**Plate-loaded seated row machine with two independent arms**

**Who and why**
- Commercial gyms want a back machine that uses the weight plates they already own.
- The user sits with the chest supported and pulls with both arms together or one alone.

**Use**
- Users up to 160 kg; up to 150 kg of plates per arm, stacked up to 250 mm thick.
- Olympic plates: bore 50.4 to 51 mm, up to 450 mm across. They must clear floor and frame, and change quickly.
- Plates add 0.3 to 0.6 of their weight to the pull.
- Starting pull of an empty arm: 70 N at most.
- Hand travel between end stops: 450 to 700 mm. The arms return by themselves from anywhere.
- Hands end 150 to 300 mm further apart than they start.
- Two hand positions per arm; grips 30 to 38 mm thick.
- Seat height adjusts by at least 120 mm, in steps of 30 mm or less.

**Safety and surroundings**
- An arm must not fall on the user. A full arm that is let go must not land steel on steel.
- Indoor, daily use, with sweat and disinfectant.
- ISO 20957-1 and -2.

**Size and delivery**
- Floor area with plates loaded: 1.8 m long, 1.6 m wide. Never above 1.6 m high.
- Delivered in parts of 30 kg or less, through 800 mm doors.

**Business**
- 400 a year. Factory cost about €1,100.
- We are a gym equipment maker with metal cutting, forming, machining, welding, painting and upholstery. Suppliers cover castings, forgings, moulded rubber and plastics, plating, springs and standard parts.

**Design reasoning**

**Loads I design for**

The brief's limits put 1,570 N on the seat and 1,470 N of plates on each arm. With the lever ratio below, 1,470 N asks up to 715 N of one hand, so I take 800 N per grip. Two hands press the chest into its pad with about 1,430 N; I take 1,500 N. Each footrest takes 800 N, half the user's weight.

**1. Pivot low, beside the user**

The hands start about 1,290 mm above the floor, and a flat pull needs a long radius. The high grips sit 837 mm from the pivot, the low grips 791 mm. A pivot overhead would stand at 1,290 + 840 = 2,130 mm, over the height limit. I put it 510 mm above the floor. The highest grip then peaks at about 1,410 mm.

**2. Turn the whole side frame to part the hands**

Parallel frames with canted pivots would need compound joints. Instead, each rail, its legs and its flat arm stand in one plane, turned 9° outward to the rear. The high grips move 633 mm rearward along the rail, so the hands part by 2 × 633 × sin 9° = 198 mm. At 5° it would be 110 mm, at 14° 306 mm; both miss the range.

**3. Horn level with the pivot in mid-stroke**

The horn sits 385 mm from the pivot. Its level distance is 375 mm at rest, 385 mm at most and 327 mm at the rear stop. The plates' share of the pull stays between 327/837 = 0.39 and 385/791 = 0.49.

The horn lies parallel to the pivot axis, so it stays level and needs no collars. It is 49 mm across and 310 mm long. Behind a 25 mm rubber ring, 285 mm remain for 250 mm of plates. A horn 100 mm longer would take the loaded width to 1.61 m. I use S355 tube with a 34 mm bore: 1,470 N × 167 mm / 8,870 mm³ = 28 MPa. Hard chrome takes the wear of the plates.

**4. A welded tube loop for the arm**

The arm must join grips, horn, pivot and front rest. Members 80 mm wide cut from 15 mm plate would weigh 9.4 kg/m and raise the starting pull. Tube 80 × 40 × 3 in S355 weighs 5 kg/m.

The handles are round bar, passed through the top member and welded. They have no gussets, so each must bear a user's whole 1,570 N. The high one is 25 mm thick: 1,570 N × 239 mm / 1,534 mm³ = 245 MPa at most, and 125 MPa under the 800 N of a pull. The low one is longer and would see 305 MPa, close to the 345 MPa yield of bar this thick. I make it 30 mm: 1,570 N × 298 mm / 2,651 mm³ = 176 MPa, and 90 MPa under the 800 N of a pull. Its end is turned down to 25 mm, so that the same aluminium grips, 34 mm thick, slide over all the bars.

**5. Two bearings far apart**

The plates hang 195 mm outside the arm's plane: 1,470 N × 0.195 m = 287 Nm of tilt. In a 60 mm hub, bearings 48 mm apart would see 6.0 kN from this alone, plus 0.8 kN of direct load, above the roughly 6.5 kN static rating of a 6005. A 170 mm hub spaces them 158 mm apart. With the hand load, the worst one sees about 3.1 kN.

The hub turns between the ears of a 12.7 mm S355 bracket. End discs clamp the inner rings against a sleeve, so the clamping force bypasses the balls. Sealed bearings keep sweat out.

**6. Where the arm stops**

At rest the arm's front tube stands on a raised rubber bumper. At the rear, a steel tail lands on a 30 mm rubber buffer on the rear leg, before the empty arm's weight passes over the pivot.

With the bumper on the rail itself, the arm would turn 57.5°, which is 840 mm at the high grips. A rear stop at 700 mm would leave those grips 27 mm short of the pad's face, and users could not finish the row. So the bumper stands 68 mm higher on a welded tube stub, tilted by 10° to meet the arm's end, and the pull starts 10° later. That alone would leave 694 mm, and 3 mm of squeeze in the front rubber would use up the 6 mm left below 700 mm, so the rear stop also comes 3° earlier. Travel is then 837 mm × 44.5° = 650 mm, and the high grips still end about 45 mm past the pad's face.

**7. A frame that comes apart**

A one-piece frame would not pass the door. I bolt two side frames to front, middle and rear cross tubes; the centre frame with pad and seat bolts on top. A side frame holds 2.26 m of 100 × 50 × 3 tube (14.5 kg), a 4.6 kg bracket and small parts: about 22 kg.

S235 is enough for most of the frame. The rear tube is worst off with a user on the rear edge of the lowest seat, which overhangs it. Taken as simply supported, it sees about 2.4 kN × 836 mm / 4 = 500 Nm, or 60 MPa. M10 bolts cross the tubes inside welded steel sleeves, so that tightening does not crush the walls.

**8. A seat that slides on the spine**

A gas spring would make adjustment easier, but the cost aim rules it out. A 280 mm tube carriage slides on the leaning spine in acetal liners, and a spring plunger locks it in seven holes 25 mm apart. The 13.8 mm plunger sees 1,520 N / 150 mm² = 10 MPa in shear.

With friction of 0.3 the carriage jams only if lifted more than 280 / (2 × 0.3) = 467 mm from the spine; the pad ends at about 400 mm.

**Making 400 a year**

- Frame and arm tubes: sawn with plane mitres, some ends coped, and drilled in jigs. Closed hollows get vents.
- Flanges, seat plate, footrests, bumper plates, tails: laser-cut stock plate. Brackets, saddle and spine feet are also bent, with holes away from the bends.
- Frames and arms: MIG-welded in jigs, then powder-coated; bearings and plastics follow.
- Hubs, shafts, sleeves, discs, horns, grips: turned from bar or thick tube. The low handles' ends are turned before bending.
- Liners: cut from acetal sheet and bent hot, which saves a mould.
- Feet, bumpers, horn rings: compression-moulded rubber. Feet and bumpers taper so that they leave the mould.
- Pads: routed plywood, moulded foam, sewn imitation leather, stapled.
- Bought: bearings, fasteners, rivet nuts, tube plugs, rear buffers, knob.

**Putting it together**

1. Press a bearing into each hub, add the sleeve, press in the second.
2. Fit feet, plugs, treads, bumpers and rear buffers.
3. Bolt the middle and rear tubes between the side frames, then the front tube.
4. Hook the liners into the carriage, slide it up the spine and fit its stop screw.
5. Bolt on the centre frame, square it and tighten.
6. Fit the seat lock and pads.
7. Fit the grips. Set each arm between its ears, push the shaft through, add discs and screws.
8. Bolt on the horns and add their rings. Try the full stroke, empty and loaded.

**Check against the brief**

- Floor area: met, 1.60 × 1.41 m with 450 mm plates anywhere in the stroke.
- Height: met, 1,410 mm.
- Delivery: met by calculation, heaviest part about 22 kg, and each under 400 mm in its narrowest direction.
- User and plate loads: sums hold at the brief's limits. The fatigue life of the high handles' welds, at 125 MPa, has to be worked out; strength and life to be tested.
- Plates: met. Horn 49 mm; a 450 mm plate clears the floor by 199 mm and the nearest frame piece, the front bumper, by about 40 mm. There are no collars to undo.
- Plates' share of the pull: met, 0.39 to 0.49.
- Empty starting pull: estimated below 55 N; to be tested.
- Hand travel: met, 650 mm at the high grips and 614 mm at the low ones.
- Return: to be tested. At the rear stop only an estimated 2.4 Nm brings an empty arm back; the friction of bearings and seals has to be worked out against it.
- Hands parting: met, 185 to 198 mm.
- Grips: met, two per arm, 34 mm.
- Seat: met, 150 mm in 25 mm steps along the spine, which is 145 mm in height.
- Arm falling on the user: the rear stop prevents it; to be tested.
- Full arm let go: **missed**. From full pull, 150 kg falls 288 mm, about 420 J. The bumper has 24 mm above its screw heads and bottoms. A taller buffer on a shorter stub, with no steel in its squeeze, must replace it, with larger hub bearings: stopped within 50 mm after this fall, the plates press with 7 times their weight on average (rubber peaks higher), and 7 × 287 Nm / 158 mm = 12.7 kN is twice a 6005's static rating. The buffer's size and the force on horn, arm, stub and rail have to be worked out, then drop-tested.
- Sweat and disinfectant: to be tested.
- ISO 20957: **missed** at the rubber stops, where closing gaps can catch fingers. Each must get a guard that keeps fingers out, its shape to be worked out over the full stroke. The rest is to be tested.
- Cost: not costed; a priced parts list with labour must be set against the €1,100. Stock tube, sheet-made liners and the pin lock serve it.

Chest support stays open: at rest the grips are 565 and 475 mm ahead of the pad, so users lean forward to pick them up. The rest stops must hold the arms further back; how far has to be worked out from users' reach, hand travel and the parting of the hands.

**Open points**

The model that follows lacks these changes, and all hold up its release:
- Taller buffers at the rest stops, and larger hub bearings
- Guards at the stops
- Rest stops that bring the grips within reach of a supported user

design.py (build123d, millimetres) builds the pieces and their assembly, and ends with product, the parts list, where each made piece names the folder of its shop programs. Its other words: bodies: what moves as one, the first standing still; joins: how the copies of a body hold; joints: a tree, each at 0 in the pose drawn; after: joints that move first; holds_by: the pair that keeps a setting, or hand, or load; stops: copies that meet at the end of a range; springs: their two ends; order: each copy with the way it comes from, and how far; show: about six seconds of the product at work; prop: only held or worked on; seat: steadied by a rider; carries: the load of its use; yearly: how many are made in a year; spec: the ratings, loads, sizes and flows of such a product. Part 1 of 2:

FILE: design.py
"""Plate-loaded seated row with two independent arms. The user faces -y; right is +x."""
from math import cos, radians, sin, tan

from build123d import *

# Stock. Tube sections are (depth in the plane of their frame, width across it).
WALL, CORNER = 3, 10  # the round-cornered tube of gym frames
FLAT_TUBE, EDGE_TUBE, ARM_TUBE, LOW_TUBE, STUB_TUBE = (50, 100), (100, 50), (80, 40), (40, 80), (40, 40)
THIN, MEDIUM, THICK, HEAVY, STOUT = 3.04, 4.76, 7.94, 9.53, 12.7  # stock plate
PLATE_CORNER, COPE = 6, 6
VENT = 5
# Where a bolt crosses a tube, a sleeve stands on the far wall; it is welded in the near wall's countersink and dressed flush
BOLT_SLEEVE, SLEEVE_HOLE, WELD_SINK = (15.88, 2.4), 16, 20
RIVET_NUT, RIVET_NUT_HEAD = (11.1, 17), 14  # countersunk M8, where a screw ends in a tube
SCREW_BUSH, RUBBER_HOLE, RUBBER_WEB = (12, 9, 6), 11.5, 7  # a steel bush in the rubber takes the screw's force and limits the squeeze
CLEAR = {6: 6.6, 8: 9, 10: 11}  # clearance holes, by thread
SINK = {6: 13.4, 10: 22.4}  # countersinks for ISO 10642
WASHER = {8: (8.4, 16, 1.6), 10: (10.5, 20, 2)}  # bore, outside, thickness

# Base
BASE_Z = 55
BASE_TOP, BASE_UNDER = BASE_Z + FLAT_TUBE[0] / 2, BASE_Z - FLAT_TUBE[0] / 2
FRONT_LENGTH, RAIL_LENGTH = 1120, 1420
SPLAY, RAIL_X, RAIL_Y = 9, 311, FLAT_TUBE[1] + HEAVY
FLANGE, FLANGE_PITCH = (190, 50), 145
REAR_AT = 1060
FOOT, FOOT_CORNER, FOOT_TAPER = (100, 105), 20, 10
FOOT_PLATE, FRONT_FOOT_X, REAR_FOOT_AT = (75, 75), 490, 1360
FOOT_HEIGHT = BASE_UNDER - HEAVY
BUMPER, BUMPER_TAPER, BUMPER_PITCH, SCREW_RECESS = (125, 46, 36), 7, 60, 20
BUMPER_CORE = (22, 20, 22)
PLUG_HEAD, PLUG_RIM, PLUG_RECESS, PLUG_NOTCH = 14, 6, 2, (24, 3)
PLUG_SKIRT, PLUG_WALL = 20, 2.5  # its ribs are left out

# Side frames, measured along the rail and up from the floor
PIVOT = Vector(484, 0, 510)
LEG_ANGLE, LEG_STEP = 45, 2
BRACKET_DEPTH, BRACKET_WIDTH, BRACKET_BEND, EAR_HOLE = 136, 100, 55, 32
MIDDLE_Z, MIDDLE_FLANGE, MIDDLE_PITCH = 226, (165, 96), 125

# Centre frame
SADDLE_WIDTH, SADDLE_DROP, SADDLE_BEND, SADDLE_PITCH = 190, 22, 6, 145
POST_LEAN, POST_TOE, POST_LAND = 23, 10, 7
SPINE_LEAN, SPINE_LENGTH = 14.5, 826
SPINE_FOOT, SPINE_FOOT_BEND, SPINE_PITCH, SPINE_BOLT = (46, 70, 50), 6, 156, 32  # two angles, unbolted to slide the seat on
CHEST_LEAN, CHEST_LENGTH, CHEST_AT, CHEST_NUTS = 23, 395, 255, (-82, 70)
STUB_X, STUB_LENGTH, FOOTREST, FOOTREST_CHAMFER = 160, 55, (210, 110), 15
TREAD, RIVET, RIVET_HOLE, RIVET_PITCH = 3, (4, 7, 2.4), 4.1, (186, 50)  # a rubber mat on each footrest

# Pads: length, widths at the two ends, thickness, corner radius, edge radius
CHEST_PAD = (300, (200, 200), 82, 30, 20)
SEAT_PAD = (320, (140, 280), 46, 35, 12)
BOARD, COVER = 18, 1
SEAM, TURN_IN = 2, 20  # the cover's seam lies below the round edge; its band is turned in over the board's back
STAPLE, STAPLE_INSET, STAPLE_PITCH = (12.8, 8, 0.9, 0.6), 15, 50  # crown, leg, wire; every other staple is drawn
T_NUT, T_NUT_FLANGE = (10, 15), (22, 1.5)
SEAT_SLOPE, BEAM_LENGTH, SEAT_MIDDLE = 17, 383, 213
SEAT_PLATE, SEAT_PLATE_BACK, SEAT_PITCH = (180, 160), 25, (150, 130)

# Seat carriage, a tube round the spine, and its pin lock; round pieces are (diameter, length)
SEAT_AT, SEAT_STEP, SEAT_HOLES, BEAM_ABOVE = 610, 25, 7, 60
CARRIAGE_TUBE, CARRIAGE = (60, 110), 280  # long enough not to jam when the seat is lifted by its rear edge
LINER, LINER_LEG, LINER_LIP = 1.5, 23, 80  # it leaves 0.5 of play all round, with room for the powder coat
STOP_SLOT, WELD_NUT, WELD_NUT_PILOT = 10.5, (17, 8), (12.5, 1.2)  # the M10 stop screw runs in a slot from the first hole to the last
PLUNGER, STEM, TAIL, LOCK_HOLE = (13.8, 33), (10, 15), (8, 28), 14.5
BARREL, BARREL_BORE, BARREL_EYE, BARREL_HOLE = (24, 55), (14, 49), 8.5, 21  # from hexagon bar
THREAD_BOSS, BARREL_THREAD, BARREL_RELIEF = (32, 14), (20, 17), (17.5, 3)  # M20 x 1.5
SPRING, KNOB = (13.4, 1.2), (32, 29, 12)
LOCK_TRAVEL = BARREL_BORE[1] + TAIL[1] - BARREL[1] - KNOB[2]
SPRING_FITTED = STEM[1] + LOCK_TRAVEL
SEAT_TRAVEL, OVERRUN = SEAT_STEP * (SEAT_HOLES - 1), (STOP_SLOT - 10) / 2

# Arms, as lifted: the bottom member is level and the pivot is the origin. Round pieces are (diameter, length).
DIAGONAL_ANGLE, TOP_ANGLE, STRUT_ANGLE = 43.5, 14.5, 64
REACH, DIAGONAL_LENGTH, TOP_LENGTH, HEEL, ELBOW = 355, 716, 322, 55, 156
REST_TILT = 10  # the bumper is raised and tilted, so that the pull starts this much later
REST, OVERPULL = 90 - DIAGONAL_ANGLE - REST_TILT, 8  # the pull ends past a full row, before the empty arm's weight passes over the pivot
BACK_STOP_ROOT, BACK_STOP_FACE, BACK_STOP_NOSE, BACK_STOP_PLATE = (-30, 24), 70, 16, 19.05
BACK_BUFFER, BACK_BUFFER_STUD, BACK_BUFFER_AT = (40, 30), (8, 20), 22  # it keeps a finger's room between the steel pieces
HUB, HUB_BORE, HUB_HOLE, HUB_PLAY = (57, 170), 41, 57.3, 3
# Sealed 6005 in an N7 seat, pressed flush by a plate on both rings; the seat is deeper, so that the balls take no clamping force
BEARING, BEARING_SEAT = (25, 47, 12, 32), (46.98, 12.2)
SHAFT, SHAFT_THREAD, SHAFT_DRILL = (24.98, 198), (10, 20), (8.5, 26)
RACE_SLEEVE, RACE_SLEEVE_NECK = (40, 26), 3  # it centres itself in the hub's bore
DISC, DISC_SPIGOT = (48, 8), (EAR_HOLE - 0.3, 25.1)  # the spigot passes through the ear, over the shaft, and bears on the inner ring
HORN_AT, HORN_PITCH, HORN_FLANGE, HORN_BACKING = 242, 96, (130, 76), (125, 50)
HORN = (49, 310)  # Olympic horn, for plates with a 50.5 bore
HORN_BORE, HORN_SET_IN, HORN_WELD = 34, 3, 6  # a fillet in front of the flange and one in the recess behind it
CAP, CAP_EDGE, CAP_RECESS = 12, 8, (28, 1)
CAP_SEAT, CAP_SPIGOT = (35, 18), (35.1, 15)
BUFFER = (72, 25)
BAR, BAR_BEND, BAR_HOLE = 25, 60, 25.4  # a handle bar is (straight, bend angle, straight)
BAR_CHAMFER, BAR_THREAD, DIMPLE = 1, (6, 18), (6.5, 2)  # for the grip's end screw and its set screw
BAR_DRILL = (5, 22)
HIGH_BAR, HIGH_AT, HIGH_TAIL, HIGH_TURN = (184, 60, 178), 293, 52, 18
LOW_BAR, LOW_AT, LOW_TAIL, LOW_TILT, LOW_TURN = (208, 68, 178), 259, 24, 8, 29
LOW_THICK, LOW_HOLE = 30, 30.4  # the longer low bar is thicker, and turned down to BAR inside its grip
GRIP, GRIP_COLLAR, GRIP_EDGE, GRIP_SOCKET, GRIP_SCREW_AT = (34, 162), (41, 18), 3, 145, 9
BIG_PLATE, SMALL_PLATE, PLATE_WIDTH, PLATE_BORE, PLATE_BUSH = 365, 242, 36, 50.5, 64  # Olympic plates of 15 and 5 kg
DRILL_POINT = 0.3  # of the diameter


def way(angle):
    """A direction in the plane of a frame, rising from level."""
    return Vector(cos(radians(angle)), 0, sin(radians(angle)))


def run(start, angle, point, face_angle):
    """The distance from start, in direction angle, to a face that runs through point."""
    normal = way(face_angle + 90)
    return (point - start).dot(normal) / way(angle).dot(normal)


def member(start, angle):
    """The place of a tube whose z runs from start in direction angle."""
    return Pos(start) * Rot(0, 90 - angle, 0)


def mitre(angle, face_angle):
    """The saw's angle for a tube in direction angle that ends on a face."""
    return (face_angle - angle) % 180 - 90


def side_frame(side):
    """x runs along the rail, y across it."""
    return Pos(side * RAIL_X, RAIL_Y, 0) * Rot(0, 0, 90 - side * SPLAY)


# Where the members meet
REAR_LEG_TOP = PIVOT + way(-LEG_ANGLE) * BRACKET_DEPTH
REAR_LEG_LENGTH = run(REAR_LEG_TOP, -LEG_ANGLE, Vector(0, 0, BASE_TOP), 0)
FRONT_LEG_TOP = REAR_LEG_TOP + way(-LEG_ANGLE) * (LEG_STEP + EDGE_TUBE[0] / 2) - way(LEG_ANGLE) * EDGE_TUBE[0] / 2
FRONT_LEG_LENGTH = -run(FRONT_LEG_TOP, LEG_ANGLE, Vector(0, 0, BASE_TOP), 0)
FRONT_LEG_FOOT = FRONT_LEG_TOP - way(LEG_ANGLE) * FRONT_LEG_LENGTH
MIDDLE_AT = run(FRONT_LEG_FOOT, LEG_ANGLE, Vector(0, 0, MIDDLE_Z), 0)
MIDDLE_END = (side_frame(1) * member(FRONT_LEG_FOOT, LEG_ANGLE) * Pos(0, EDGE_TUBE[1] / 2 + HEAVY, MIDDLE_AT)).position
REAR_END = (side_frame(1) * Pos(REAR_AT, FLAT_TUBE[1] / 2 + HEAVY, BASE_Z)).position
MIDDLE = Vector(MIDDLE_END.Y, 0, MIDDLE_Z)
POST_ANGLE, SPINE_ANGLE, CHEST_ANGLE = 90 - POST_LEAN, 90 + SPINE_LEAN, 90 + CHEST_LEAN
SADDLE_FRONT, SADDLE_TOP = ARM_TUBE[1] / 2 + MEDIUM, ARM_TUBE[0] / 2 + MEDIUM
POST_FOOT = MIDDLE - way(LEG_ANGLE) * POST_TOE + way(LEG_ANGLE + 90) * SADDLE_FRONT + way(POST_ANGLE - 90) * FLAT_TUBE[0] / 2 + way(POST_ANGLE) * POST_LAND
SPINE_START = Vector(REAR_END.Y + SPINE_BOLT * tan(radians(SPINE_LEAN)), 0, BASE_Z + LOW_TUBE[0] / 2)
SPINE_TOP = SPINE_START + way(SPINE_ANGLE) * SPINE_LENGTH
POST_LENGTH = run(POST_FOOT, POST_ANGLE, SPINE_TOP + way(CHEST_ANGLE + 90) * FLAT_TUBE[0] / 2, CHEST_ANGLE)
BEAM_START = SPINE_START + way(SPINE_ANGLE) * (SEAT_AT + BEAM_ABOVE) + way(SPINE_LEAN) * CARRIAGE_TUBE[0] / 2
TIP = way(DIAGONAL_ANGLE + 90) * REACH - way(DIAGONAL_ANGLE) * (PIVOT.Z - BASE_TOP - BUMPER[2] - THIN)
KNEE = TIP + way(DIAGONAL_ANGLE) * DIAGONAL_LENGTH
STRUT_LENGTH = run(Vector(0, 0, ELBOW), STRUT_ANGLE, KNEE + way(TOP_ANGLE - 90) * ARM_TUBE[0] / 2, TOP_ANGLE)
BOTTOM_START = Vector(-ARM_TUBE[0] / 2, 0, 0)
BOTTOM_LENGTH = run(BOTTOM_START, 180, TIP + way(DIAGONAL_ANGLE - 90) * ARM_TUBE[0] / 2, DIAGONAL_ANGLE)
BUMPER_BASE = PIVOT + way(180 - REST_TILT) * REACH - way(90 - REST_TILT) * (PIVOT.Z - BASE_TOP)
REST_STUB_LENGTH = -run(BUMPER_BASE, 90 - REST_TILT, Vector(0, 0, BASE_TOP), 0) - HEAVY
HORN_LENGTH = THICK - HORN_SET_IN + HORN[1]
RACE_SLEEVE_LENGTH = HUB[1] - 2 * BEARING[2]
BRACKET_GAP = HUB[1] + 2 * HUB_PLAY  # the welding jig holds the ears 0 to 1.5 wider; the discs draw them in
SPIGOT_LENGTH = STOUT + HUB_PLAY

# The saw's list: section, length on the centre line, (mitre, bevel) at the start and at the end
SQUARE = (0, 0)
KNEE_MITRE, ELBOW_MITRE, SPINE_MITRE = (DIAGONAL_ANGLE - TOP_ANGLE) / 2, (90 - STRUT_ANGLE) / 2, (CHEST_LEAN - SPINE_LEAN) / 2
CROSS_MITRE = round(Vector(1, 0, 0).get_angle(Vector(1, tan(radians(SPLAY)) * cos(radians(LEG_ANGLE)), 0)), 3)
CUTS = {
    "front tube": (FLAT_TUBE, FRONT_LENGTH, SQUARE, SQUARE),
    "right rail": (FLAT_TUBE, RAIL_LENGTH, (0, -SPLAY), SQUARE),
    "left rail": (FLAT_TUBE, RAIL_LENGTH, (0, SPLAY), SQUARE),
    "front leg": (EDGE_TUBE, FRONT_LEG_LENGTH, (mitre(LEG_ANGLE, 0), 0), SQUARE),
    "rear leg": (EDGE_TUBE, REAR_LEG_LENGTH, SQUARE, (mitre(-LEG_ANGLE, 0), 0)),
    "middle tube": (LOW_TUBE, 2 * MIDDLE_END.X, (CROSS_MITRE, CROSS_MITRE), (-CROSS_MITRE, -CROSS_MITRE)),
    "rear tube": (LOW_TUBE, 2 * REAR_END.X, (0, -SPLAY), (0, SPLAY)),
    "stub": (STUB_TUBE, STUB_LENGTH, SQUARE, SQUARE),
    "rest stub": (ARM_TUBE, REST_STUB_LENGTH, (mitre(90 - REST_TILT, 0), 0), SQUARE),
    "post": (FLAT_TUBE, POST_LENGTH, SQUARE, (mitre(POST_ANGLE, CHEST_ANGLE), 0)),
    "spine": (FLAT_TUBE, SPINE_LENGTH, (mitre(SPINE_ANGLE, 0), 0), (SPINE_MITRE, 0)),
    "chest tube": (FLAT_TUBE, CHEST_LENGTH, (-SPINE_MITRE, 0), SQUARE),
    "carriage": (CARRIAGE_TUBE, CARRIAGE, SQUARE, SQUARE),
    "seat beam": (FLAT_TUBE, BEAM_LENGTH, (mitre(SEAT_SLOPE, SPINE_ANGLE), 0), SQUARE),
    "diagonal": (ARM_TUBE, DIAGONAL_LENGTH, SQUARE, (-KNEE_MITRE, 0)),
    "right top": (ARM_TUBE, TOP_LENGTH, (KNEE_MITRE, 0), SQUARE),
    "left top": (ARM_TUBE, TOP_LENGTH, (KNEE_MITRE, 0), SQUARE),
    "upright": (ARM_TUBE, HEEL + ELBOW, SQUARE, (-ELBOW_MITRE, 0)),
    "strut": (ARM_TUBE, STRUT_LENGTH, (ELBOW_MITRE, 0), (mitre(STRUT_ANGLE, TOP_ANGLE), 0)),
    "bottom": (ARM_TUBE, BOTTOM_LENGTH, SQUARE, (mitre(180, DIAGONAL_ANGLE), 0)),
}
# Ends (0 the start, 1 the end) that are coped round the corners of a tube of their own width
COPED = {"front leg": [1], "stub": [0], "post": [1], "strut": [1], "bottom": [0, 1]}


def pair(pitch, centre=0):
    return (centre - pitch / 2, centre + pitch / 2)


def across(section, face, stations, d, walls=2):
    """Holes (mouth, direction, diameter, depth) into the tube's face on the side face, through one wall or both."""
    size = section[0] if face[0] else section[1]
    return [(Vector(face) * size / 2 + Vector(0, 0, z), -Vector(face), d, size if walls == 2 else WALL) for z in stations]


def sleeve_holes(section, face, stations):
    return across(section, face, stations, SLEEVE_HOLE, 1) + across(section, face, stations, CLEAR[10])


def vent(name, face):
    """Lets the air out of a tube that welding closes."""
    section, length, *_ = CUTS[name]
    return across(section, face, [length / 3], VENT, 1)


def low_bar_way(side):
    """The low bar runs inward, and a little up and to the rear."""
    return Vector(-tan(radians(LOW_TILT)), side, tan(radians(LOW_TILT))).normalized()


def bar_holes(side):
    low = low_bar_way(side)
    return across(ARM_TUBE, NX, [HIGH_AT], BAR_HOLE) + [(Vector(0, 0, LOW_AT) - low * LOW_TAIL, low, LOW_HOLE, 2 * LOW_TAIL)]


# The drill jigs' list
PX, NX, PY, NY, NZ = (1, 0, 0), (-1, 0, 0), (0, 1, 0), (0, -1, 0), (0, 0, -1)
COUNTERSUNK = {SLEEVE_HOLE: WELD_SINK, RIVET_NUT[0]: RIVET_NUT_HEAD}
RAIL_HOLES = sleeve_holes(FLAT_TUBE, PY, pair(FLANGE_PITCH, REAR_AT))
HOLES = {
    "front tube": sleeve_holes(FLAT_TUBE, PY, [z for x in pair(2 * RAIL_X, FRONT_LENGTH / 2) for z in pair(FLANGE_PITCH, x)]),
    "right rail": RAIL_HOLES,
    "left rail": RAIL_HOLES,
    "front leg": sleeve_holes(EDGE_TUBE, PY, pair(MIDDLE_PITCH, MIDDLE_AT)) + vent("front leg", PX),
    "rear leg": across(EDGE_TUBE, NX, [BACK_BUFFER_AT], RIVET_NUT[0], 1) + vent("rear leg", PX),
    "middle tube": sleeve_holes(LOW_TUBE, PX, pair(SADDLE_PITCH, MIDDLE_END.X)) + vent("middle tube", NX),
    "rear tube": sleeve_holes(LOW_TUBE, PX, pair(SPINE_PITCH, REAR_END.X)) + vent("rear tube", PX),
    "stub": vent("stub", NX),
    "post": vent("post", PX),
    "spine": across(FLAT_TUBE, NX, [SEAT_AT - k * SEAT_STEP for k in range(SEAT_HOLES)], LOCK_HOLE, 1)
    + sleeve_holes(FLAT_TUBE, PY, [SPINE_BOLT / cos(radians(SPINE_LEAN))]),
    "chest tube": sleeve_holes(FLAT_TUBE, NX, [CHEST_AT - x for x in CHEST_NUTS]),
    "carriage": across(CARRIAGE_TUBE, NX, [CARRIAGE / 2], BARREL_HOLE, 1) + across(CARRIAGE_TUBE, PX, [CARRIAGE / 2], WELD_NUT_PILOT[0], 1),
    "diagonal": sleeve_holes(ARM_TUBE, PY, pair(HORN_PITCH, HORN_AT)) + vent("diagonal", PX),
    "right top": bar_holes(1),
    "left top": bar_holes(-1),
    "strut": vent("strut", PX),
    "bottom": vent("bottom", NX),
}

UP, DOWN = (Align.CENTER, Align.CENTER, Align.MIN), (Align.CENTER, Align.CENTER, Align.MAX)


def tube(name):
    """A rectangular tube along z, sawn, coped and drilled to the lists."""
    section, length, *ends = CUTS[name]
    with BuildPart() as part:
        with BuildSketch(Plane.XY.offset(-max(section))):
            RectangleRounded(*section, CORNER)
            offset(amount=-WALL, mode=Mode.SUBTRACT)
        extrude(amount=length + 2 * max(section))
        for end, angles in enumerate(ends):
            at, out = (0, 0, end * length), Vector(*(-tan(radians(a)) for a in angles), 1) * (1 if end else -1)
            coped = end in COPED.get(name, [])
            split(bisect_by=Plane(at, z_dir=out).offset(COPE if coped else 0), keep=Keep.BOTTOM)
            if coped:
                with BuildSketch(Plane(at, x_dir=out, z_dir=out.cross(Vector(PY)))):
                    RectangleRounded(*section, CORNER, align=(Align.MIN, Align.CENTER))
                extrude(amount=2 * section[0], both=True, mode=Mode.SUBTRACT)
        for mouth, direction, d, depth in HOLES.get(name, []):
            with Locations(Plane(mouth - direction * WALL, z_dir=direction)):
                Cylinder(d / 2, depth + 2 * WALL, align=UP, mode=Mode.SUBTRACT)
            if d in COUNTERSUNK:
                with Locations(Plane(mouth, z_dir=-direction)):
                    CounterSinkHole(d / 2, COUNTERSUNK[d] / 2, WALL, 90)
    return part.part


def plate(size, thickness, holes=(), corner=PLATE_CORNER):
    """A flat plate on z = 0 with round corners; holes are (x, y, diameter)."""
    with BuildPart() as part:
        with BuildSketch():
            RectangleRounded(*size, corner)
            for x, y, d in holes:
                with Locations((x, y)):
                    Circle(d / 2, mode=Mode.SUBTRACT)
        extrude(amount=thickness)
    return part.part


def bolt_holes(pitch):
    return [(x, 0, CLEAR[10]) for x in pair(pitch)]


def ring(outside, bore, length):
    with BuildPart() as part:
        with BuildSketch():
            Circle(outside / 2)
            Circle(bore / 2, mode=Mode.SUBTRACT)
        extrude(amount=length)
    return part.part


def angle_section(length, height, thickness, radius):
    """Sheet bent to a right angle round the origin, with its legs along x and y."""
    with BuildSketch() as sketch:
        RectangleRounded(3 * length, 3 * height, radius + thickness, align=Align.MIN)
        offset(amount=-thickness, mode=Mode.SUBTRACT)
        Rectangle(length, height, align=Align.MIN, mode=Mode.INTERSECT)
    return sketch.sketch


def turned(*corners):
    """A piece revolved about z from corners (diameter, z)."""
    with BuildPart() as part:
        with BuildSketch(Plane.XZ):
            Polygon(*[(d / 2, z) for d, z in corners], align=None)
        revolve(axis=Axis.Z)
    return part.part


# Frame
def make_front_tube():
    return tube("front tube")


def make_right_rail():
    return tube("right rail")


def make_left_rail():
    return tube("left rail")


def make_front_leg():
    return tube("front leg")


def make_rear_leg():
    return tube("rear leg")


def make_middle_tube():
    return tube("middle tube")


def make_rear_tube():
    return tube("rear tube")


def make_stub():
    return tube("stub")


def make_rest_stub():
    return tube("rest stub")

def make_spine():
    with BuildPart() as part:
        add(tube("spine"))
        with BuildSketch(Plane.YZ):
            with Locations((0, SEAT_AT - SEAT_TRAVEL / 2)):
                SlotCenterToCenter(SEAT_TRAVEL, STOP_SLOT, rotation=90)
        extrude(amount=FLAT_TUBE[0], mode=Mode.SUBTRACT)
    return part.part


def make_chest_tube():
    return tube("chest tube")


def post_notch():
    """The saddle's outside in the post's coordinates: the notch in which the post sits on it."""
    with BuildSketch(Plane.XZ) as sketch:
        with Locations((-SADDLE_FRONT, SADDLE_TOP)):
            RectangleRounded(*[2 * ARM_TUBE[0]] * 2, SADDLE_BEND + MEDIUM, align=(Align.MIN, Align.MAX))
    return member(POST_FOOT, POST_ANGLE).inverse() * member(MIDDLE, LEG_ANGLE) * sketch.sketch


def make_post():
    notch = post_notch()
    with BuildPart() as part:
        add(tube("post"))
        extrude(notch, amount=FLAT_TUBE[1], both=True, mode=Mode.SUBTRACT)
    return part.part


def make_bolt_sleeve(width):
    return ring(BOLT_SLEEVE[0], BOLT_SLEEVE[0] - 2 * BOLT_SLEEVE[1], width - WALL)


def make_screw_bush():
    return ring(*SCREW_BUSH)


def make_base_flange():
    return plate(FLANGE, HEAVY, bolt_holes(FLANGE_PITCH))


def make_middle_flange():
    return plate(MIDDLE_FLANGE, HEAVY, bolt_holes(MIDDLE_PITCH))

def make_spine_foot():
    """An angle that lies on z = 0, with its back against the spine at x = 0."""
    length, width, height = SPINE_FOOT
    section = angle_section(length, height, MEDIUM, SPINE_FOOT_BEND)
    with BuildPart() as part:
        extrude(Plane.XZ * section, amount=width / 2, both=True)
        fillet(part.edges().filter_by(Axis.Z).group_by(Axis.X)[-1] + part.edges().filter_by(Axis.X).group_by(Axis.Z)[-1], PLATE_CORNER)
        with Locations(Pos((SPINE_PITCH - FLAT_TUBE[1]) / 2, 0, 0), Pos(0, 0, SPINE_BOLT) * Rot(0, 90, 0)):
            Hole(CLEAR[10] / 2)
    return part.part


def make_foot_plate():
    return plate(FOOT_PLATE, HEAVY, [(0, 0, 8)], FOOT_CORNER / 2)


def make_rest_plate():
    """It closes the rest stub and carries the bumper; its M8 threads vent the stub during welding."""
    return plate(BUMPER[:2], HEAVY, [(x, 0, 8) for x in pair(BUMPER_PITCH)], CORNER)


def footrest_shape(thickness):
    with BuildPart() as part:
        with BuildSketch() as sketch:
            Rectangle(*FOOTREST)
            chamfer(sketch.vertices(), FOOTREST_CHAMFER)
            fillet(sketch.vertices(), PLATE_CORNER)
            with GridLocations(*RIVET_PITCH, 2, 2):
                Circle(RIVET_HOLE / 2, mode=Mode.SUBTRACT)
        extrude(amount=thickness)
    return part.part


def make_footrest():
    return footrest_shape(THICK)


def make_tread():
    return footrest_shape(TREAD)


def make_bracket():
    """The web lies on z = 0, the pivot runs along x."""
    half, top = BRACKET_GAP / 2, BRACKET_DEPTH + BRACKET_WIDTH / 2
    with BuildPart() as part:
        with BuildSketch(Plane.XZ):
            RectangleRounded(2 * (half + STOUT), 2 * top, BRACKET_BEND + STOUT, align=(Align.CENTER, Align.MIN))
            offset(amount=-STOUT, mode=Mode.SUBTRACT)
        extrude(amount=BRACKET_WIDTH, both=True)
        with BuildSketch(Plane.YZ):
            Rectangle(BRACKET_WIDTH, BRACKET_DEPTH, align=(Align.CENTER, Align.MIN))
            with Locations((0, BRACKET_DEPTH)):
                Circle(BRACKET_WIDTH / 2)
                Circle(EAR_HOLE / 2, mode=Mode.SUBTRACT)
        extrude(amount=BRACKET_GAP, both=True, mode=Mode.INTERSECT)
    return part.part


def make_saddle():
    """An angle over the middle tube's upper front corner; its front leg lies on z = 0."""
    with BuildPart() as part:
        with BuildSketch(Plane.YZ):
            with Locations((SADDLE_TOP, MEDIUM)):
                RectangleRounded(*[2 * ARM_TUBE[0]] * 2, SADDLE_BEND + MEDIUM, align=(Align.MAX, Align.MAX))
            offset(amount=-MEDIUM, mode=Mode.SUBTRACT)
            with Locations((-SADDLE_DROP, -ARM_TUBE[1])):
                Rectangle(ARM_TUBE[0], ARM_TUBE[0], align=(Align.MIN, Align.MIN), mode=Mode.INTERSECT)
        extrude(amount=SADDLE_WIDTH / 2, both=True)
        fillet(part.edges().filter_by(Axis.Z).group_by(Axis.Y)[0] + part.edges().filter_by(Axis.Y).group_by(Axis.Z)[0], PLATE_CORNER)
        with GridLocations(SADDLE_PITCH, 0, 2, 1):
            Hole(CLEAR[10] / 2)
    return part.part


def make_foot():
    with BuildPart() as part:
        with BuildSketch():
            RectangleRounded(*FOOT, FOOT_CORNER)
        extrude(amount=FOOT_HEIGHT, taper=FOOT_TAPER)
        with Locations(Rot(180, 0, 0)):
            CounterBoreHole(RUBBER_HOLE / 2, SCREW_RECESS / 2, FOOT_HEIGHT - RUBBER_WEB)
    return part.part


def make_bumper():
    with BuildPart() as part:
        with BuildSketch():
            RectangleRounded(*BUMPER[:2], CORNER)
        extrude(amount=BUMPER[2], taper=BUMPER_TAPER)
        fillet(part.edges().group_by(Axis.Z)[-1], 2)
        with Locations((0, 0, BUMPER[2])), GridLocations(BUMPER_PITCH, 0, 2, 1):
            CounterBoreHole(RUBBER_HOLE / 2, SCREW_RECESS / 2, BUMPER[2] - RUBBER_WEB)
        add(bumper_core(), mode=Mode.SUBTRACT)
    return part.part


def bumper_core():
    with BuildPart() as part:
        with BuildSketch():
            RectangleRounded(*BUMPER_CORE[:2], PLATE_CORNER)
        extrude(amount=BUMPER_CORE[2], taper=2)
    return part.part


# Pads
def pad_outline(pad, inset):
    """A pad's outline, inset from the outside of its cover."""
    length, (near, far), _, corner, _ = pad
    with BuildSketch() as sketch:
        Polygon((-length / 2, -near / 2), (length / 2, -far / 2), (length / 2, far / 2), (-length / 2, near / 2), align=None)
        fillet(sketch.vertices(), corner)
        if inset:
            offset(amount=-inset)
    return sketch.sketch


def cushion(pad, inset):
    _, _, thickness, _, edge = pad
    outline = pad_outline(pad, inset)
    with BuildPart() as part:
        extrude(outline, amount=thickness - inset)
        fillet(part.edges().group_by(Axis.Z)[-1], edge - inset)
    return part.part


def board(pad, nuts):
    outline = pad_outline(pad, COVER)
    with BuildPart() as part:
        extrude(outline, amount=BOARD)
        with Locations(*[(x, y, BOARD) for x, y in nuts]):
            CounterBoreHole(T_NUT[0] / 2, T_NUT_FLANGE[0] / 2 + 0.5, T_NUT_FLANGE[1])
    return part.part


def foam(pad):
    shape = cushion(pad, COVER)
    with BuildPart() as part:
        add(shape)
        split(bisect_by=Plane.XY.offset(BOARD))
    return part.part


def seam_height(pad):
    _, _, thickness, _, edge = pad
    return thickness - edge - SEAM


def cover(pad):
    """The face panel, which stretches over the round edge."""
    outside, inside = cushion(pad, 0), cushion(pad, COVER)
    with BuildPart() as part:
        add(outside)
        add(inside, mode=Mode.SUBTRACT)
        split(bisect_by=Plane.XY.offset(seam_height(pad)))
    return part.part


def pad_sides(pad):
    """The length of each straight side, and a place at its middle on the board's back: x runs along it, y inward."""
    sides = pad_outline(pad, 0).edges().filter_by(GeomType.LINE)
    return [(side.length, Location(Plane(side.center(), x_dir=side % 0 * (1 if side.center().cross(side % 0).Z > 0 else -1), z_dir=(0, 0, 1)))) for side in sides]


def band(pad):
    """The strip that is sewn round the face panel and pulled down; notched at the corners, it is turned in over the board's back."""
    wall, sides = pad_outline(pad, 0) - pad_outline(pad, COVER), pad_sides(pad)
    fold = Pos(0, 0, -COVER) * (Plane.YZ * angle_section(TURN_IN, 2 * COVER, COVER, COVER))
    with BuildPart() as part:
        extrude(Pos(0, 0, COVER) * wall, amount=seam_height(pad) - COVER)
        for length, place in sides:
            extrude(place * fold, amount=length / 2 - COVER, both=True)
    return part.part


def back(pad, nuts):
    """The panel that hides the board between the band's turned-in edges."""
    outline, sides = pad_outline(pad, COVER), pad_sides(pad)
    with BuildPart() as part:
        extrude(outline, amount=COVER)
        for length, place in sides:
            with Locations(place):
                Box(length - 2 * COVER, 2 * TURN_IN, COVER, align=UP, mode=Mode.SUBTRACT)
        with Locations(*nuts):
            Hole(T_NUT[0] / 2)
    return part.part


def staple_places(pad):
    rows = [(round(length / STAPLE_PITCH), place) for length, place in pad_sides(pad)]
    return [place * Pos((k - (count - 1) / 2) * STAPLE_PITCH, STAPLE_INSET, -COVER) * FLIP for count, place in rows for k in range(count)]


CHEST_HOLES = [(x, 0) for x in CHEST_NUTS]
SEAT_SCREWS = [(x, y) for x in pair(SEAT_PITCH[0]) for y in pair(SEAT_PITCH[1])]
SEAT_NUTS = [(x + SEAT_PLATE_BACK, y) for x, y in SEAT_SCREWS]


def make_chest_board():
    return board(CHEST_PAD, CHEST_HOLES)


def make_chest_foam():
    return foam(CHEST_PAD)


def make_chest_cover():
    return cover(CHEST_PAD)


def make_chest_band():
    return band(CHEST_PAD)


def make_chest_back():
    return back(CHEST_PAD, CHEST_HOLES)


def make_seat_board():
    return board(SEAT_PAD, SEAT_NUTS)


def make_seat_foam():
    return foam(SEAT_PAD)


def make_seat_cover():
    return cover(SEAT_PAD)


def make_seat_band():
    return band(SEAT_PAD)


def make_seat_back():
    return back(SEAT_PAD, SEAT_NUTS)


# Seat carriage
def make_seat_beam():
    return tube("seat beam")


def make_seat_plate():
    return plate(SEAT_PLATE, MEDIUM, [(x, y, CLEAR[8]) for x, y in SEAT_SCREWS])


def make_carriage():
    return tube("carriage")


def make_liner():
    """A channel along x, open at z = 0, whose two lips curl round the ends of the carriage's wall."""
    half = CARRIAGE_TUBE[1] / 2 - WALL
    leg = angle_section(half, LINER_LEG, LINER, CORNER - WALL - LINER)
    with BuildPart() as part:
        extrude(Plane((0, -half, LINER_LEG), x_dir=PY, z_dir=NX) * leg, amount=CARRIAGE / 2, both=True)
        mirror(about=Plane.XZ)
        with BuildSketch(Plane.XZ):
            with Locations((CARRIAGE / 2, LINER_LEG + WALL / 2)):
                Circle(WALL / 2 + LINER)
                Circle(WALL / 2, mode=Mode.SUBTRACT)
            split(bisect_by=Plane.YZ.offset(CARRIAGE / 2))
        extrude(amount=LINER_LIP / 2, both=True)
        mirror(about=Plane.YZ)
        Hole(BARREL_HOLE / 2)
    return part.part


def make_thread_boss():
    return ring(THREAD_BOSS[0], BARREL_THREAD[0], THREAD_BOSS[1])


def make_barrel():
    """It screws into the boss up to its hexagon, with the plunger already in it."""
    (flats, length), (bore, depth), (d, shoulder), (neck, relief) = BARREL, BARREL_BORE, BARREL_THREAD, BARREL_RELIEF
    corners = flats / cos(radians(30))
    body = turned((bore, 0), (d - 2, 0), (d, 1), (d, shoulder - relief), (neck, shoulder - relief), (neck, shoulder), (corners + 1, shoulder),
                  (corners + 1, length - 3), (corners - 5, length), (BARREL_EYE, length), (BARREL_EYE, depth), (bore, depth))
    with BuildPart() as part:
        with BuildSketch():
            RegularPolygon(flats / 2, 6, major_radius=False)
        extrude(amount=length)
        add(body, mode=Mode.INTERSECT)
    return part.part


def make_plunger():
    """The nose is at z = 0; the stem's shoulder ends the pull; the tail is threaded M8 for the knob."""
    body, stem, end = PLUNGER[1], PLUNGER[1] + STEM[1], PLUNGER[1] + STEM[1] + TAIL[1]
    return turned((0, 0), (PLUNGER[0] - 3, 0), (PLUNGER[0], 1.5), (PLUNGER[0], body), (STEM[0], body), (STEM[0], stem),
                  (TAIL[0], stem), (TAIL[0], end - 1), (TAIL[0] - 2, end), (0, end))


def make_lock_spring():
    return ring(SPRING[0], SPRING[0] - 2 * SPRING[1], SPRING_FITTED)


# Arms
def make_diagonal():
    return tube("diagonal")


def make_right_top():
    return tube("right top")


def make_left_top():
    return tube("left top")


def make_strut():
    return tube("strut")


def make_bottom():
    return tube("bottom")


def make_upright():
    with BuildPart() as part:
        add(tube("upright"))
        with Locations(Pos(0, 0, HEEL) * Rot(90, 0, 0)):
            Hole(HUB_HOLE / 2)
    return part.part


def make_back_stop():
    """A tail on the upright that lands on the rear leg's buffer and arches over the bracket; the pivot is the origin."""
    along, up = way(OVERPULL - LEG_ANGLE), way(OVERPULL - LEG_ANGLE + 90)
    tip = along * (BRACKET_DEPTH + BACK_BUFFER_AT + BACK_BUFFER[0] / 2 + PLATE_CORNER) + up * (EDGE_TUBE[0] / 2 + BACK_BUFFER[1])
    low, high = (Vector(ARM_TUBE[0] / 2, 0, z) for z in BACK_STOP_ROOT)
    nose = tip + up * BACK_STOP_NOSE
    corners = [low, tip - along * BACK_STOP_FACE, tip, nose, Vector((tip - along * BACK_STOP_FACE).X + BACK_STOP_NOSE, 0, high.Z), high]
    with BuildPart() as part:
        with BuildSketch() as sketch:
            Polygon(*[(p.X, p.Z) for p in corners], align=None)
            fillet(sketch.vertices().sort_by(Axis.X)[2:], PLATE_CORNER)
        extrude(amount=BACK_STOP_PLATE)
    return part.part


def make_end_plate():
    return plate(ARM_TUBE, THIN, corner=CORNER)


def make_hub():
    (d, length), (seat, width) = HUB, BEARING_SEAT
    end = [(HUB_BORE, width), (seat, width), (seat, 0.5), (seat + 1, 0), (d - 1, 0), (d, 0.5)]
    return turned(*end, *[(d, length - z) for d, z in reversed(end)])


def make_shaft():
    (d, length), (thread, tapped), (drill, depth) = SHAFT, SHAFT_THREAD, SHAFT_DRILL
    end = [(0, depth + DRILL_POINT * drill), (drill, depth), (drill, tapped), (thread, tapped), (thread, 0), (d - 2, 0), (d, 1)]
    return turned(*end, *[(d, length - z) for d, z in reversed(end)])


def make_race_sleeve():
    """Its ends are turned down, so that they touch the inner rings only."""
    (d, bore), neck = RACE_SLEEVE, RACE_SLEEVE_NECK
    end = [(bore, 0), (BEARING[3], 0), (BEARING[3], neck), (d, neck)]
    return turned(*end, *[(d, RACE_SLEEVE_LENGTH - z) for d, z in reversed(end)])


def make_disc():
    """Its flange lies on the ear at z = 0."""
    (d, t), (spigot, bore), end = DISC, DISC_SPIGOT, -SPIGOT_LENGTH
    return turned((CLEAR[10], 0), (bore, 0), (bore, end + 0.5), (bore + 1, end), (spigot - 1, end), (spigot, end + 0.5), (spigot, 0),
                  (d, 0), (d, t - 1), (d - 2, t), (SINK[10], t), (CLEAR[10], t - (SINK[10] - CLEAR[10]) / 2))


def make_horn_flange():
    return plate(HORN_FLANGE, THICK, [(0, 0, HORN[0] + 0.3), *bolt_holes(HORN_PITCH)])


def make_horn_backing():
    return plate(HORN_BACKING, THIN, bolt_holes(HORN_PITCH))


def make_horn_sleeve():
    """One thick tube that passes through its flange."""
    d, length, (seat, depth) = HORN[0], HORN_LENGTH, CAP_SEAT
    return turned((HORN_BORE, 0), (d, 0), (d, length), (seat + 1, length), (seat, length - 0.5), (seat, length - depth), (HORN_BORE, length - depth))


def make_horn_cap():
    (spigot, depth), (recess, sunk) = CAP_SPIGOT, CAP_RECESS
    with BuildPart() as part:
        Cylinder(HORN[0] / 2, CAP, align=UP)
        fillet(part.edges().sort_by(Axis.Z)[-1], CAP_EDGE)
        Cylinder(spigot / 2, depth, align=DOWN)
        with Locations((0, 0, CAP)):
            Cylinder(recess / 2, sunk, align=DOWN, mode=Mode.SUBTRACT)
    return part.part


def make_buffer():
    """Its bore is relieved for the horn's weld."""
    with BuildPart() as part:
        add(ring(BUFFER[0], HORN[0] - 0.6, BUFFER[1]))
        fillet(part.edges().group_by(Axis.Z)[-1].sort_by(SortBy.RADIUS)[-1], 3)
        chamfer(part.edges().group_by(Axis.Z)[0].sort_by(SortBy.RADIUS)[0], HORN_WELD + 1)
    return part.part


def bar_path(first, angle, second):
    """Straight along z, one bend toward x, straight again."""
    with BuildLine(Plane.XZ) as path:
        start = Line((0, 0), (0, first))
        bend = JernArc(start @ 1, start % 1, BAR_BEND, -angle)
        Line(bend @ 1, bend @ 1 + bend % 1 * second)
    return path.wire()


def bar_end(sizes):
    return Pos(bar_path(*sizes) @ 1) * Rot(0, sizes[1], 0)


def dimple_place(sizes):
    """On the bar's skin under the set screw; z points out of it."""
    return bar_end(sizes) * Pos(BAR / 2, 0, GRIP_SCREW_AT - GRIP_SOCKET) * Rot(0, 90, 0)


def bar(sizes, thick=BAR):
    """A bar thicker than BAR is turned down to it inside the grip."""
    seat = -GRIP_SOCKET - BAR_CHAMFER
    turning = bar_end(sizes) * turned((BAR, seat), (2 * BAR, seat), (2 * BAR, BAR_CHAMFER), (BAR - 4 * BAR_CHAMFER, BAR_CHAMFER), (BAR, -BAR_CHAMFER))
    path, (thread, tapped) = bar_path(*sizes), BAR_THREAD
    holes = [place * turned((0, -depth - DRILL_POINT * d), (d, -depth), (d, 0), (0, 0)) for place, (d, depth) in ((dimple_place(sizes), DIMPLE), (bar_end(sizes), BAR_DRILL))]
    with BuildPart() as part:
        with BuildSketch():
            Circle(thick / 2)
        sweep(path=path)
        chamfer([edge for face in part.faces().filter_by(GeomType.PLANE) for edge in face.edges()], BAR_CHAMFER)
        if thick > BAR:
            add(turning, mode=Mode.SUBTRACT)
        with Locations(bar_end(sizes)):
            Hole(thread / 2, tapped)
        add(holes, mode=Mode.SUBTRACT)
    return part.part


def make_high_bar():
    return bar(HIGH_BAR)


def make_low_bar():
    return bar(LOW_BAR, LOW_THICK)


def make_grip():
    """Knurled between its collars; the bar enters at z = 0."""
    (d, length), (collar, wide) = GRIP, GRIP_COLLAR
    with BuildPart() as part:
        with BuildSketch(Plane.XZ) as sketch:
            Rectangle(collar / 2, length, align=(Align.MIN, Align.MIN))
            fillet(sketch.vertices().group_by(Axis.X)[-1], GRIP_EDGE)
            with Locations((d / 2, length / 2)):
                Rectangle(d, length - 2 * wide, align=(Align.MIN, Align.CENTER), mode=Mode.SUBTRACT)
        revolve(axis=Axis.Z)
        Cylinder(BAR_HOLE / 2, GRIP_SOCKET, align=UP, mode=Mode.SUBTRACT)
        with Locations((0, 0, length)):
            CounterSinkHole(CLEAR[6] / 2, SINK[6] / 2, counter_sink_angle=90)
        with Locations(Pos(0, 0, GRIP_SCREW_AT) * Rot(0, 90, 0)):
            Cylinder(3, collar, align=UP, mode=Mode.SUBTRACT)  # M6 set screw
    return part.part


# Bought parts
def screw(d, length, kind="cap"):
    """A socket screw: "cap", "button", "sunk" or "set"."""
    head = {6: 10, 8: 13, 10: 16}[d]
    key, top = {"cap": (d - 2, d), "button": (5, 0.55 * d), "sunk": (d / 2 + 1, 0), "set": (3, 0)}[kind]
    with BuildPart() as part:
        Cylinder(d / 2, length, align=DOWN)
        chamfer(part.edges().sort_by(Axis.Z)[0], 0.6)
        if kind == "cap":
            Cylinder(head / 2, d, align=UP)
            chamfer(part.edges().sort_by(Axis.Z)[-1], d / 10)
        if kind == "button":
            Cylinder((head + 1) / 2, top, align=UP)
            fillet(part.edges().sort_by(Axis.Z)[-1], top - 0.5)
        if kind == "sunk":
            Cone(d / 2, SINK[d] / 2, (SINK[d] - d) / 2, align=DOWN)
        with BuildSketch(Plane.XY.offset(top)):
            RegularPolygon(key / 2, 6, major_radius=False)
        extrude(amount=-d / 2, mode=Mode.SUBTRACT)
    return part.part


def washer(d):
    bore, outside, thickness = WASHER[d]
    return ring(outside, bore, thickness)


def make_lock_nut():
    with BuildPart() as part:
        with BuildSketch():
            RegularPolygon(8, 6, major_radius=False)
        extrude(amount=8.4)
        Cylinder(7.5, 11.4, align=UP)
        Hole(5)
    return part.part

def make_weld_nut():
    with BuildPart() as part:
        with BuildSketch():
            RegularPolygon(WELD_NUT[0] / 2, 6, major_radius=False)
        extrude(amount=WELD_NUT[1])
        Cylinder(WELD_NUT_PILOT[0] / 2 - 0.05, WELD_NUT_PILOT[1], align=DOWN)
        Hole(5)
    return part.part


def make_rivet_nut():
    """The fold that it throws behind the wall is left out"""
    (d, length), head = RIVET_NUT, RIVET_NUT_HEAD
    return turned((8, -length), (d, -length), (d, (d - head) / 2), (head, 0), (8, 0))


def make_rivet():
    (d, head, high), grip = RIVET, THICK + TREAD
    with BuildPart() as part:
        with BuildSketch(Plane.XZ):
            with BuildLine():
                Polyline((head / 2, 0), (d / 2, 0), (d / 2, -grip), (head / 2, -grip))
                TangentArc((0, -grip - high), (head / 2, -grip), tangent=(1, 0))
                TangentArc((0, high), (head / 2, 0), tangent=(1, 0))
                Line((0, high), (0, -grip - high))
            make_face()
        revolve(axis=Axis.Z)
    return part.part


def make_staple():
    """Driven flush with z = 0."""
    crown, leg, wide, thick = STAPLE
    with BuildPart() as part:
        Box(crown, wide, leg, align=DOWN)
        with Locations((0, 0, -thick)):
            Box(crown - 2 * thick, wide, leg, align=DOWN, mode=Mode.SUBTRACT)
    return part.part


def make_plug():
    """Its head stands on the tube's end at z = 0, with a sunk face and a notch at each side to prise it out."""
    with BuildPart() as part:
        for at, inset, length, mode in ((0, 0, PLUG_HEAD, Mode.ADD), (0, WALL, -PLUG_SKIRT, Mode.ADD), (PLUG_HEAD, PLUG_RIM, -PLUG_RECESS, Mode.SUBTRACT),
                                        (-PLUG_SKIRT, WALL + PLUG_WALL, PLUG_SKIRT + PLUG_HEAD - PLUG_RECESS - PLUG_WALL, Mode.SUBTRACT)):
            with BuildSketch(Plane.XY.offset(at)):
                RectangleRounded(*(size - 2 * inset for size in FLAT_TUBE), CORNER - inset)
            extrude(amount=length, mode=mode)
        fillet(part.faces().sort_by(Axis.Z)[-1].outer_wire().edges(), 2)
        with GridLocations(0, FLAT_TUBE[1], 1, 2):
            Box(PLUG_NOTCH[0], 2 * PLUG_RECESS, PLUG_NOTCH[1], align=UP, mode=Mode.SUBTRACT)
    return part.part


def make_back_buffer():
    (d, height), (stud, length) = BACK_BUFFER, BACK_BUFFER_STUD
    return turned((0, -length), (stud, -length), (stud, 0), (d, 0), (d, height), (0, height))


def make_t_nut():
    (d, length), (flange, t) = T_NUT, T_NUT_FLANGE
    return turned((8, -length), (d, -length), (d, 0), (flange, 0), (flange, t), (8, t))


def make_knob():
    d, height, thread = KNOB
    with BuildPart() as part:
        with Locations((0, 0, height - d / 2)):
            Sphere(d / 2)
        split(bisect_by=Plane.XY)
        Cylinder(TAIL[0] / 2, thread, align=UP, mode=Mode.SUBTRACT)
    return part.part

def weight_plate(d):
    """A rubber-covered plate with a round, notched rim, a six-sided boss and three grip holes."""
    rim, boss = 0.4 * d, PLATE_BUSH / 2 + d / 18
    with BuildPart() as part:
        with BuildSketch(Plane.XZ) as section:
            with Locations((rim, 0)):
                RectangleRounded(d / 2 - rim, PLATE_WIDTH, d / 25, align=(Align.MIN, Align.MIN))
        revolve(axis=Axis.Z)
        with BuildSketch(*[Plane.XZ.rotated((0, 0, hole + notch)) for hole in (0, 120, 240) for notch in (-10, 0, 10)]):
            add(offset(section.sketch_local, 1, mode=Mode.PRIVATE))
            add(offset(section.sketch_local, -1, mode=Mode.PRIVATE), mode=Mode.SUBTRACT)
        extrude(amount=1, both=True, mode=Mode.SUBTRACT)
        with BuildSketch(Plane.XY.offset(PLATE_WIDTH / 2)):
            Circle(rim + 4)
            with BuildSketch(mode=Mode.PRIVATE) as hole:
                Polygon((boss + 2, -d / 11), (boss + d / 10, -d / 6), (d / 2, -d / 6), (d / 2, d / 6), (boss + d / 10, d / 6), (boss + 2, d / 11), align=None)
                Circle(rim - 1, mode=Mode.INTERSECT)
                fillet(hole.vertices(), PLATE_CORNER)
            with PolarLocations(0, 3):
                add(hole.sketch, mode=Mode.SUBTRACT)
        extrude(amount=PLATE_WIDTH / 3, both=True)
        with BuildSketch():
            RegularPolygon(boss, 6, major_radius=False, rotation=30)
        extrude(amount=PLATE_WIDTH)
        Hole(PLATE_BUSH / 2)
    return part.part


# Places. In the centre frame x runs to the rear; a cross tube's z runs to the right.
SIDES = (1, -1)
FLIP = Rot(180, 0, 0)
centre = Rot(0, 0, 90)


def on_face(section, face, z):
    """On a tube's face: z points out of it, x along the tube."""
    return Location(Plane(Vector(face) * (section[0] if face[0] else section[1]) / 2 + Vector(0, 0, z), x_dir=(0, 0, 1), z_dir=face))


def outer(side):
    return (0, -side, 0)


def holes_of(place, pitch):
    return [place * Pos(x, 0, 0) for x in pair(pitch)]


front_tube = Pos(-FRONT_LENGTH / 2, FLAT_TUBE[1] / 2, BASE_Z) * Rot(0, 90, 0)
rear_tube = Pos(-REAR_END.X, REAR_END.Y, BASE_Z) * Rot(0, 90, 0)
middle = centre * member(MIDDLE, LEG_ANGLE)
middle_tube = middle * Location(Plane((0, MIDDLE_END.X, 0), x_dir=NX, z_dir=NY))
rails = [side_frame(s) * member(Vector(0, 0, BASE_Z), 0) for s in SIDES]
front_legs = [side_frame(s) * member(FRONT_LEG_FOOT, LEG_ANGLE) for s in SIDES]
rear_legs = [side_frame(s) * member(REAR_LEG_TOP, -LEG_ANGLE) for s in SIDES]
brackets = [leg * FLIP * Rot(0, 0, 90) for leg in rear_legs]
rail_flanges = [front_tube * on_face(FLAT_TUBE, PY, FRONT_LENGTH / 2 + s * RAIL_X) for s in SIDES]
rear_flanges = [rail * on_face(FLAT_TUBE, outer(-s), REAR_AT) for rail, s in zip(rails, SIDES)]
middle_flanges = [leg * on_face(EDGE_TUBE, outer(-s), MIDDLE_AT) for leg, s in zip(front_legs, SIDES)]
feet = [Pos(s * FRONT_FOOT_X, FLAT_TUBE[1] / 2, 0) for s in SIDES] + [side_frame(s) * Pos(REAR_FOOT_AT, 0, 0) for s in SIDES]
bumpers = [side_frame(s) * member(BUMPER_BASE, 90 - REST_TILT) for s in SIDES]
rest_stubs = [bumper * Pos(0, 0, -HEAVY - REST_STUB_LENGTH) for bumper in bumpers]
stubs = [middle * Pos(0, -s * STUB_X, ARM_TUBE[0] / 2) for s in SIDES]
saddle = middle * Location(Plane((-ARM_TUBE[1] / 2, 0, 0), x_dir=NY, z_dir=NX))
post = centre * member(POST_FOOT, POST_ANGLE)
spine = centre * member(SPINE_START, SPINE_ANGLE)
spine_feet = [Pos(s * FLAT_TUBE[1] / 2, REAR_END.Y, SPINE_START.Z) * Rot(0, 0, 90 - s * 90) for s in SIDES]
chest_tube = centre * member(SPINE_TOP, CHEST_ANGLE)
chest_pad = chest_tube * on_face(FLAT_TUBE, PX, CHEST_AT) * Rot(0, 0, 180) * Pos(0, 0, COVER)
beam = centre * member(BEAM_START, SEAT_SLOPE)
seat_plate = beam * on_face(FLAT_TUBE, NX, SEAT_MIDDLE + SEAT_PLATE_BACK)
seat_pad = seat_plate * Pos(-SEAT_PLATE_BACK, 0, MEDIUM + COVER)
carriage = spine * Pos(0, 0, SEAT_AT - CARRIAGE / 2)
lock, stop = (carriage * on_face(CARRIAGE_TUBE, face, CARRIAGE / 2) for face in (NX, PX))
liners = [face * Pos(0, 0, -WALL - LINER_LEG) for face in (stop, lock)]
barrel = lock * Pos(0, 0, THREAD_BOSS[1] - BARREL_THREAD[1])
plunger = barrel * Pos(0, 0, BARREL_BORE[1] - SPRING_FITTED - PLUNGER[1])
plugs = [front_tube * FLIP, front_tube * Pos(0, 0, FRONT_LENGTH), *[rail * Pos(0, 0, RAIL_LENGTH) for rail in rails],
         chest_tube * Pos(0, 0, CHEST_LENGTH), beam * Pos(0, 0, BEAM_LENGTH)]

arms = [side_frame(s) * Pos(PIVOT) for s in SIDES]
axles = [arm * Rot(90 * s, 0, 0) for arm, s in zip(arms, SIDES)]
axle_ends = [axle * turn for axle in axles for turn in (Location(), FLIP)]
diagonals = [arm * member(TIP, DIAGONAL_ANGLE) for arm in arms]
tops = [arm * member(KNEE, TOP_ANGLE) for arm in arms]
uprights = [arm * Pos(0, 0, -HEEL) for arm in arms]
struts = [arm * member(Vector(0, 0, ELBOW), STRUT_ANGLE) for arm in arms]
bottoms = [arm * member(BOTTOM_START, 180) for arm in arms]
end_plates = [p for k in (0, 1) for p in (diagonals[k] * FLIP, tops[k] * Pos(0, 0, TOP_LENGTH), uprights[k] * FLIP)]
horns = [diagonal * on_face(ARM_TUBE, outer(s), HORN_AT) for diagonal, s in zip(diagonals, SIDES)]
horn_ends = [horn * Pos(0, 0, THICK + HORN[1]) for horn in horns]
backings = [diagonal * on_face(ARM_TUBE, outer(-s), HORN_AT) for diagonal, s in zip(diagonals, SIDES)]
high_bars = [top * Location(Plane((HIGH_TAIL, 0, HIGH_AT), x_dir=(0, s, tan(radians(HIGH_TURN))), z_dir=NX)) for top, s in zip(tops, SIDES)]
low_bars = [top * Location(Plane(Vector(0, 0, LOW_AT) - low_bar_way(s) * LOW_TAIL, z_dir=low_bar_way(s),
                                 x_dir=low_bar_way(s).cross(Vector(-1, 0, tan(radians(LOW_TURN)))).cross(low_bar_way(s)))) for top, s in zip(tops, SIDES)]
bars = [(place, sizes) for places, sizes in ((high_bars, HIGH_BAR), (low_bars, LOW_BAR)) for place in places]
grips = [place * bar_end(sizes) * Pos(0, 0, -GRIP_SOCKET) for place, sizes in bars]
back_buffers = [leg * on_face(EDGE_TUBE, NX, BACK_BUFFER_AT) for leg in rear_legs]
hung = [Pos(0, 0, (HORN[0] - PLATE_BORE) / 2) * horn * Pos(0, 0, THICK + BUFFER[1]) for horn in horns]
big_plates = [place * Rot(0, 0, 32 * s) for place, s in zip(hung, SIDES)]
small_plates = [place * Pos(0, 0, PLATE_WIDTH) * Rot(0, 0, 76 * s) for place, s in zip(hung, SIDES)]

# Bolted joints: the bolt's name, the face under its washer, and the grip
BOLTED = [
    *[("Base bolt", p, FLAT_TUBE[1] + HEAVY) for flange in rail_flanges + rear_flanges for p in holes_of(flange * FLIP * Pos(0, 0, FLAT_TUBE[1]), FLANGE_PITCH)],
    *[("Leg bolt", p, EDGE_TUBE[1] + HEAVY) for flange in middle_flanges for p in holes_of(flange * FLIP * Pos(0, 0, EDGE_TUBE[1]), MIDDLE_PITCH)],
    *[("Centre bolt", p, LOW_TUBE[0] + MEDIUM) for p in holes_of(saddle * Pos(0, 0, MEDIUM), SADDLE_PITCH)],
    *[("Centre bolt", foot * Pos((SPINE_PITCH - FLAT_TUBE[1]) / 2, 0, MEDIUM), LOW_TUBE[0] + MEDIUM) for foot in spine_feet],
    *[("Horn bolt", p, THICK + ARM_TUBE[1] + THIN) for horn in horns for p in holes_of(horn * Pos(0, 0, THICK), HORN_PITCH)],
    ("Base bolt", spine_feet[0] * Pos(MEDIUM, 0, SPINE_BOLT) * Rot(0, 90, 0), FLAT_TUBE[1] + 2 * MEDIUM),
]
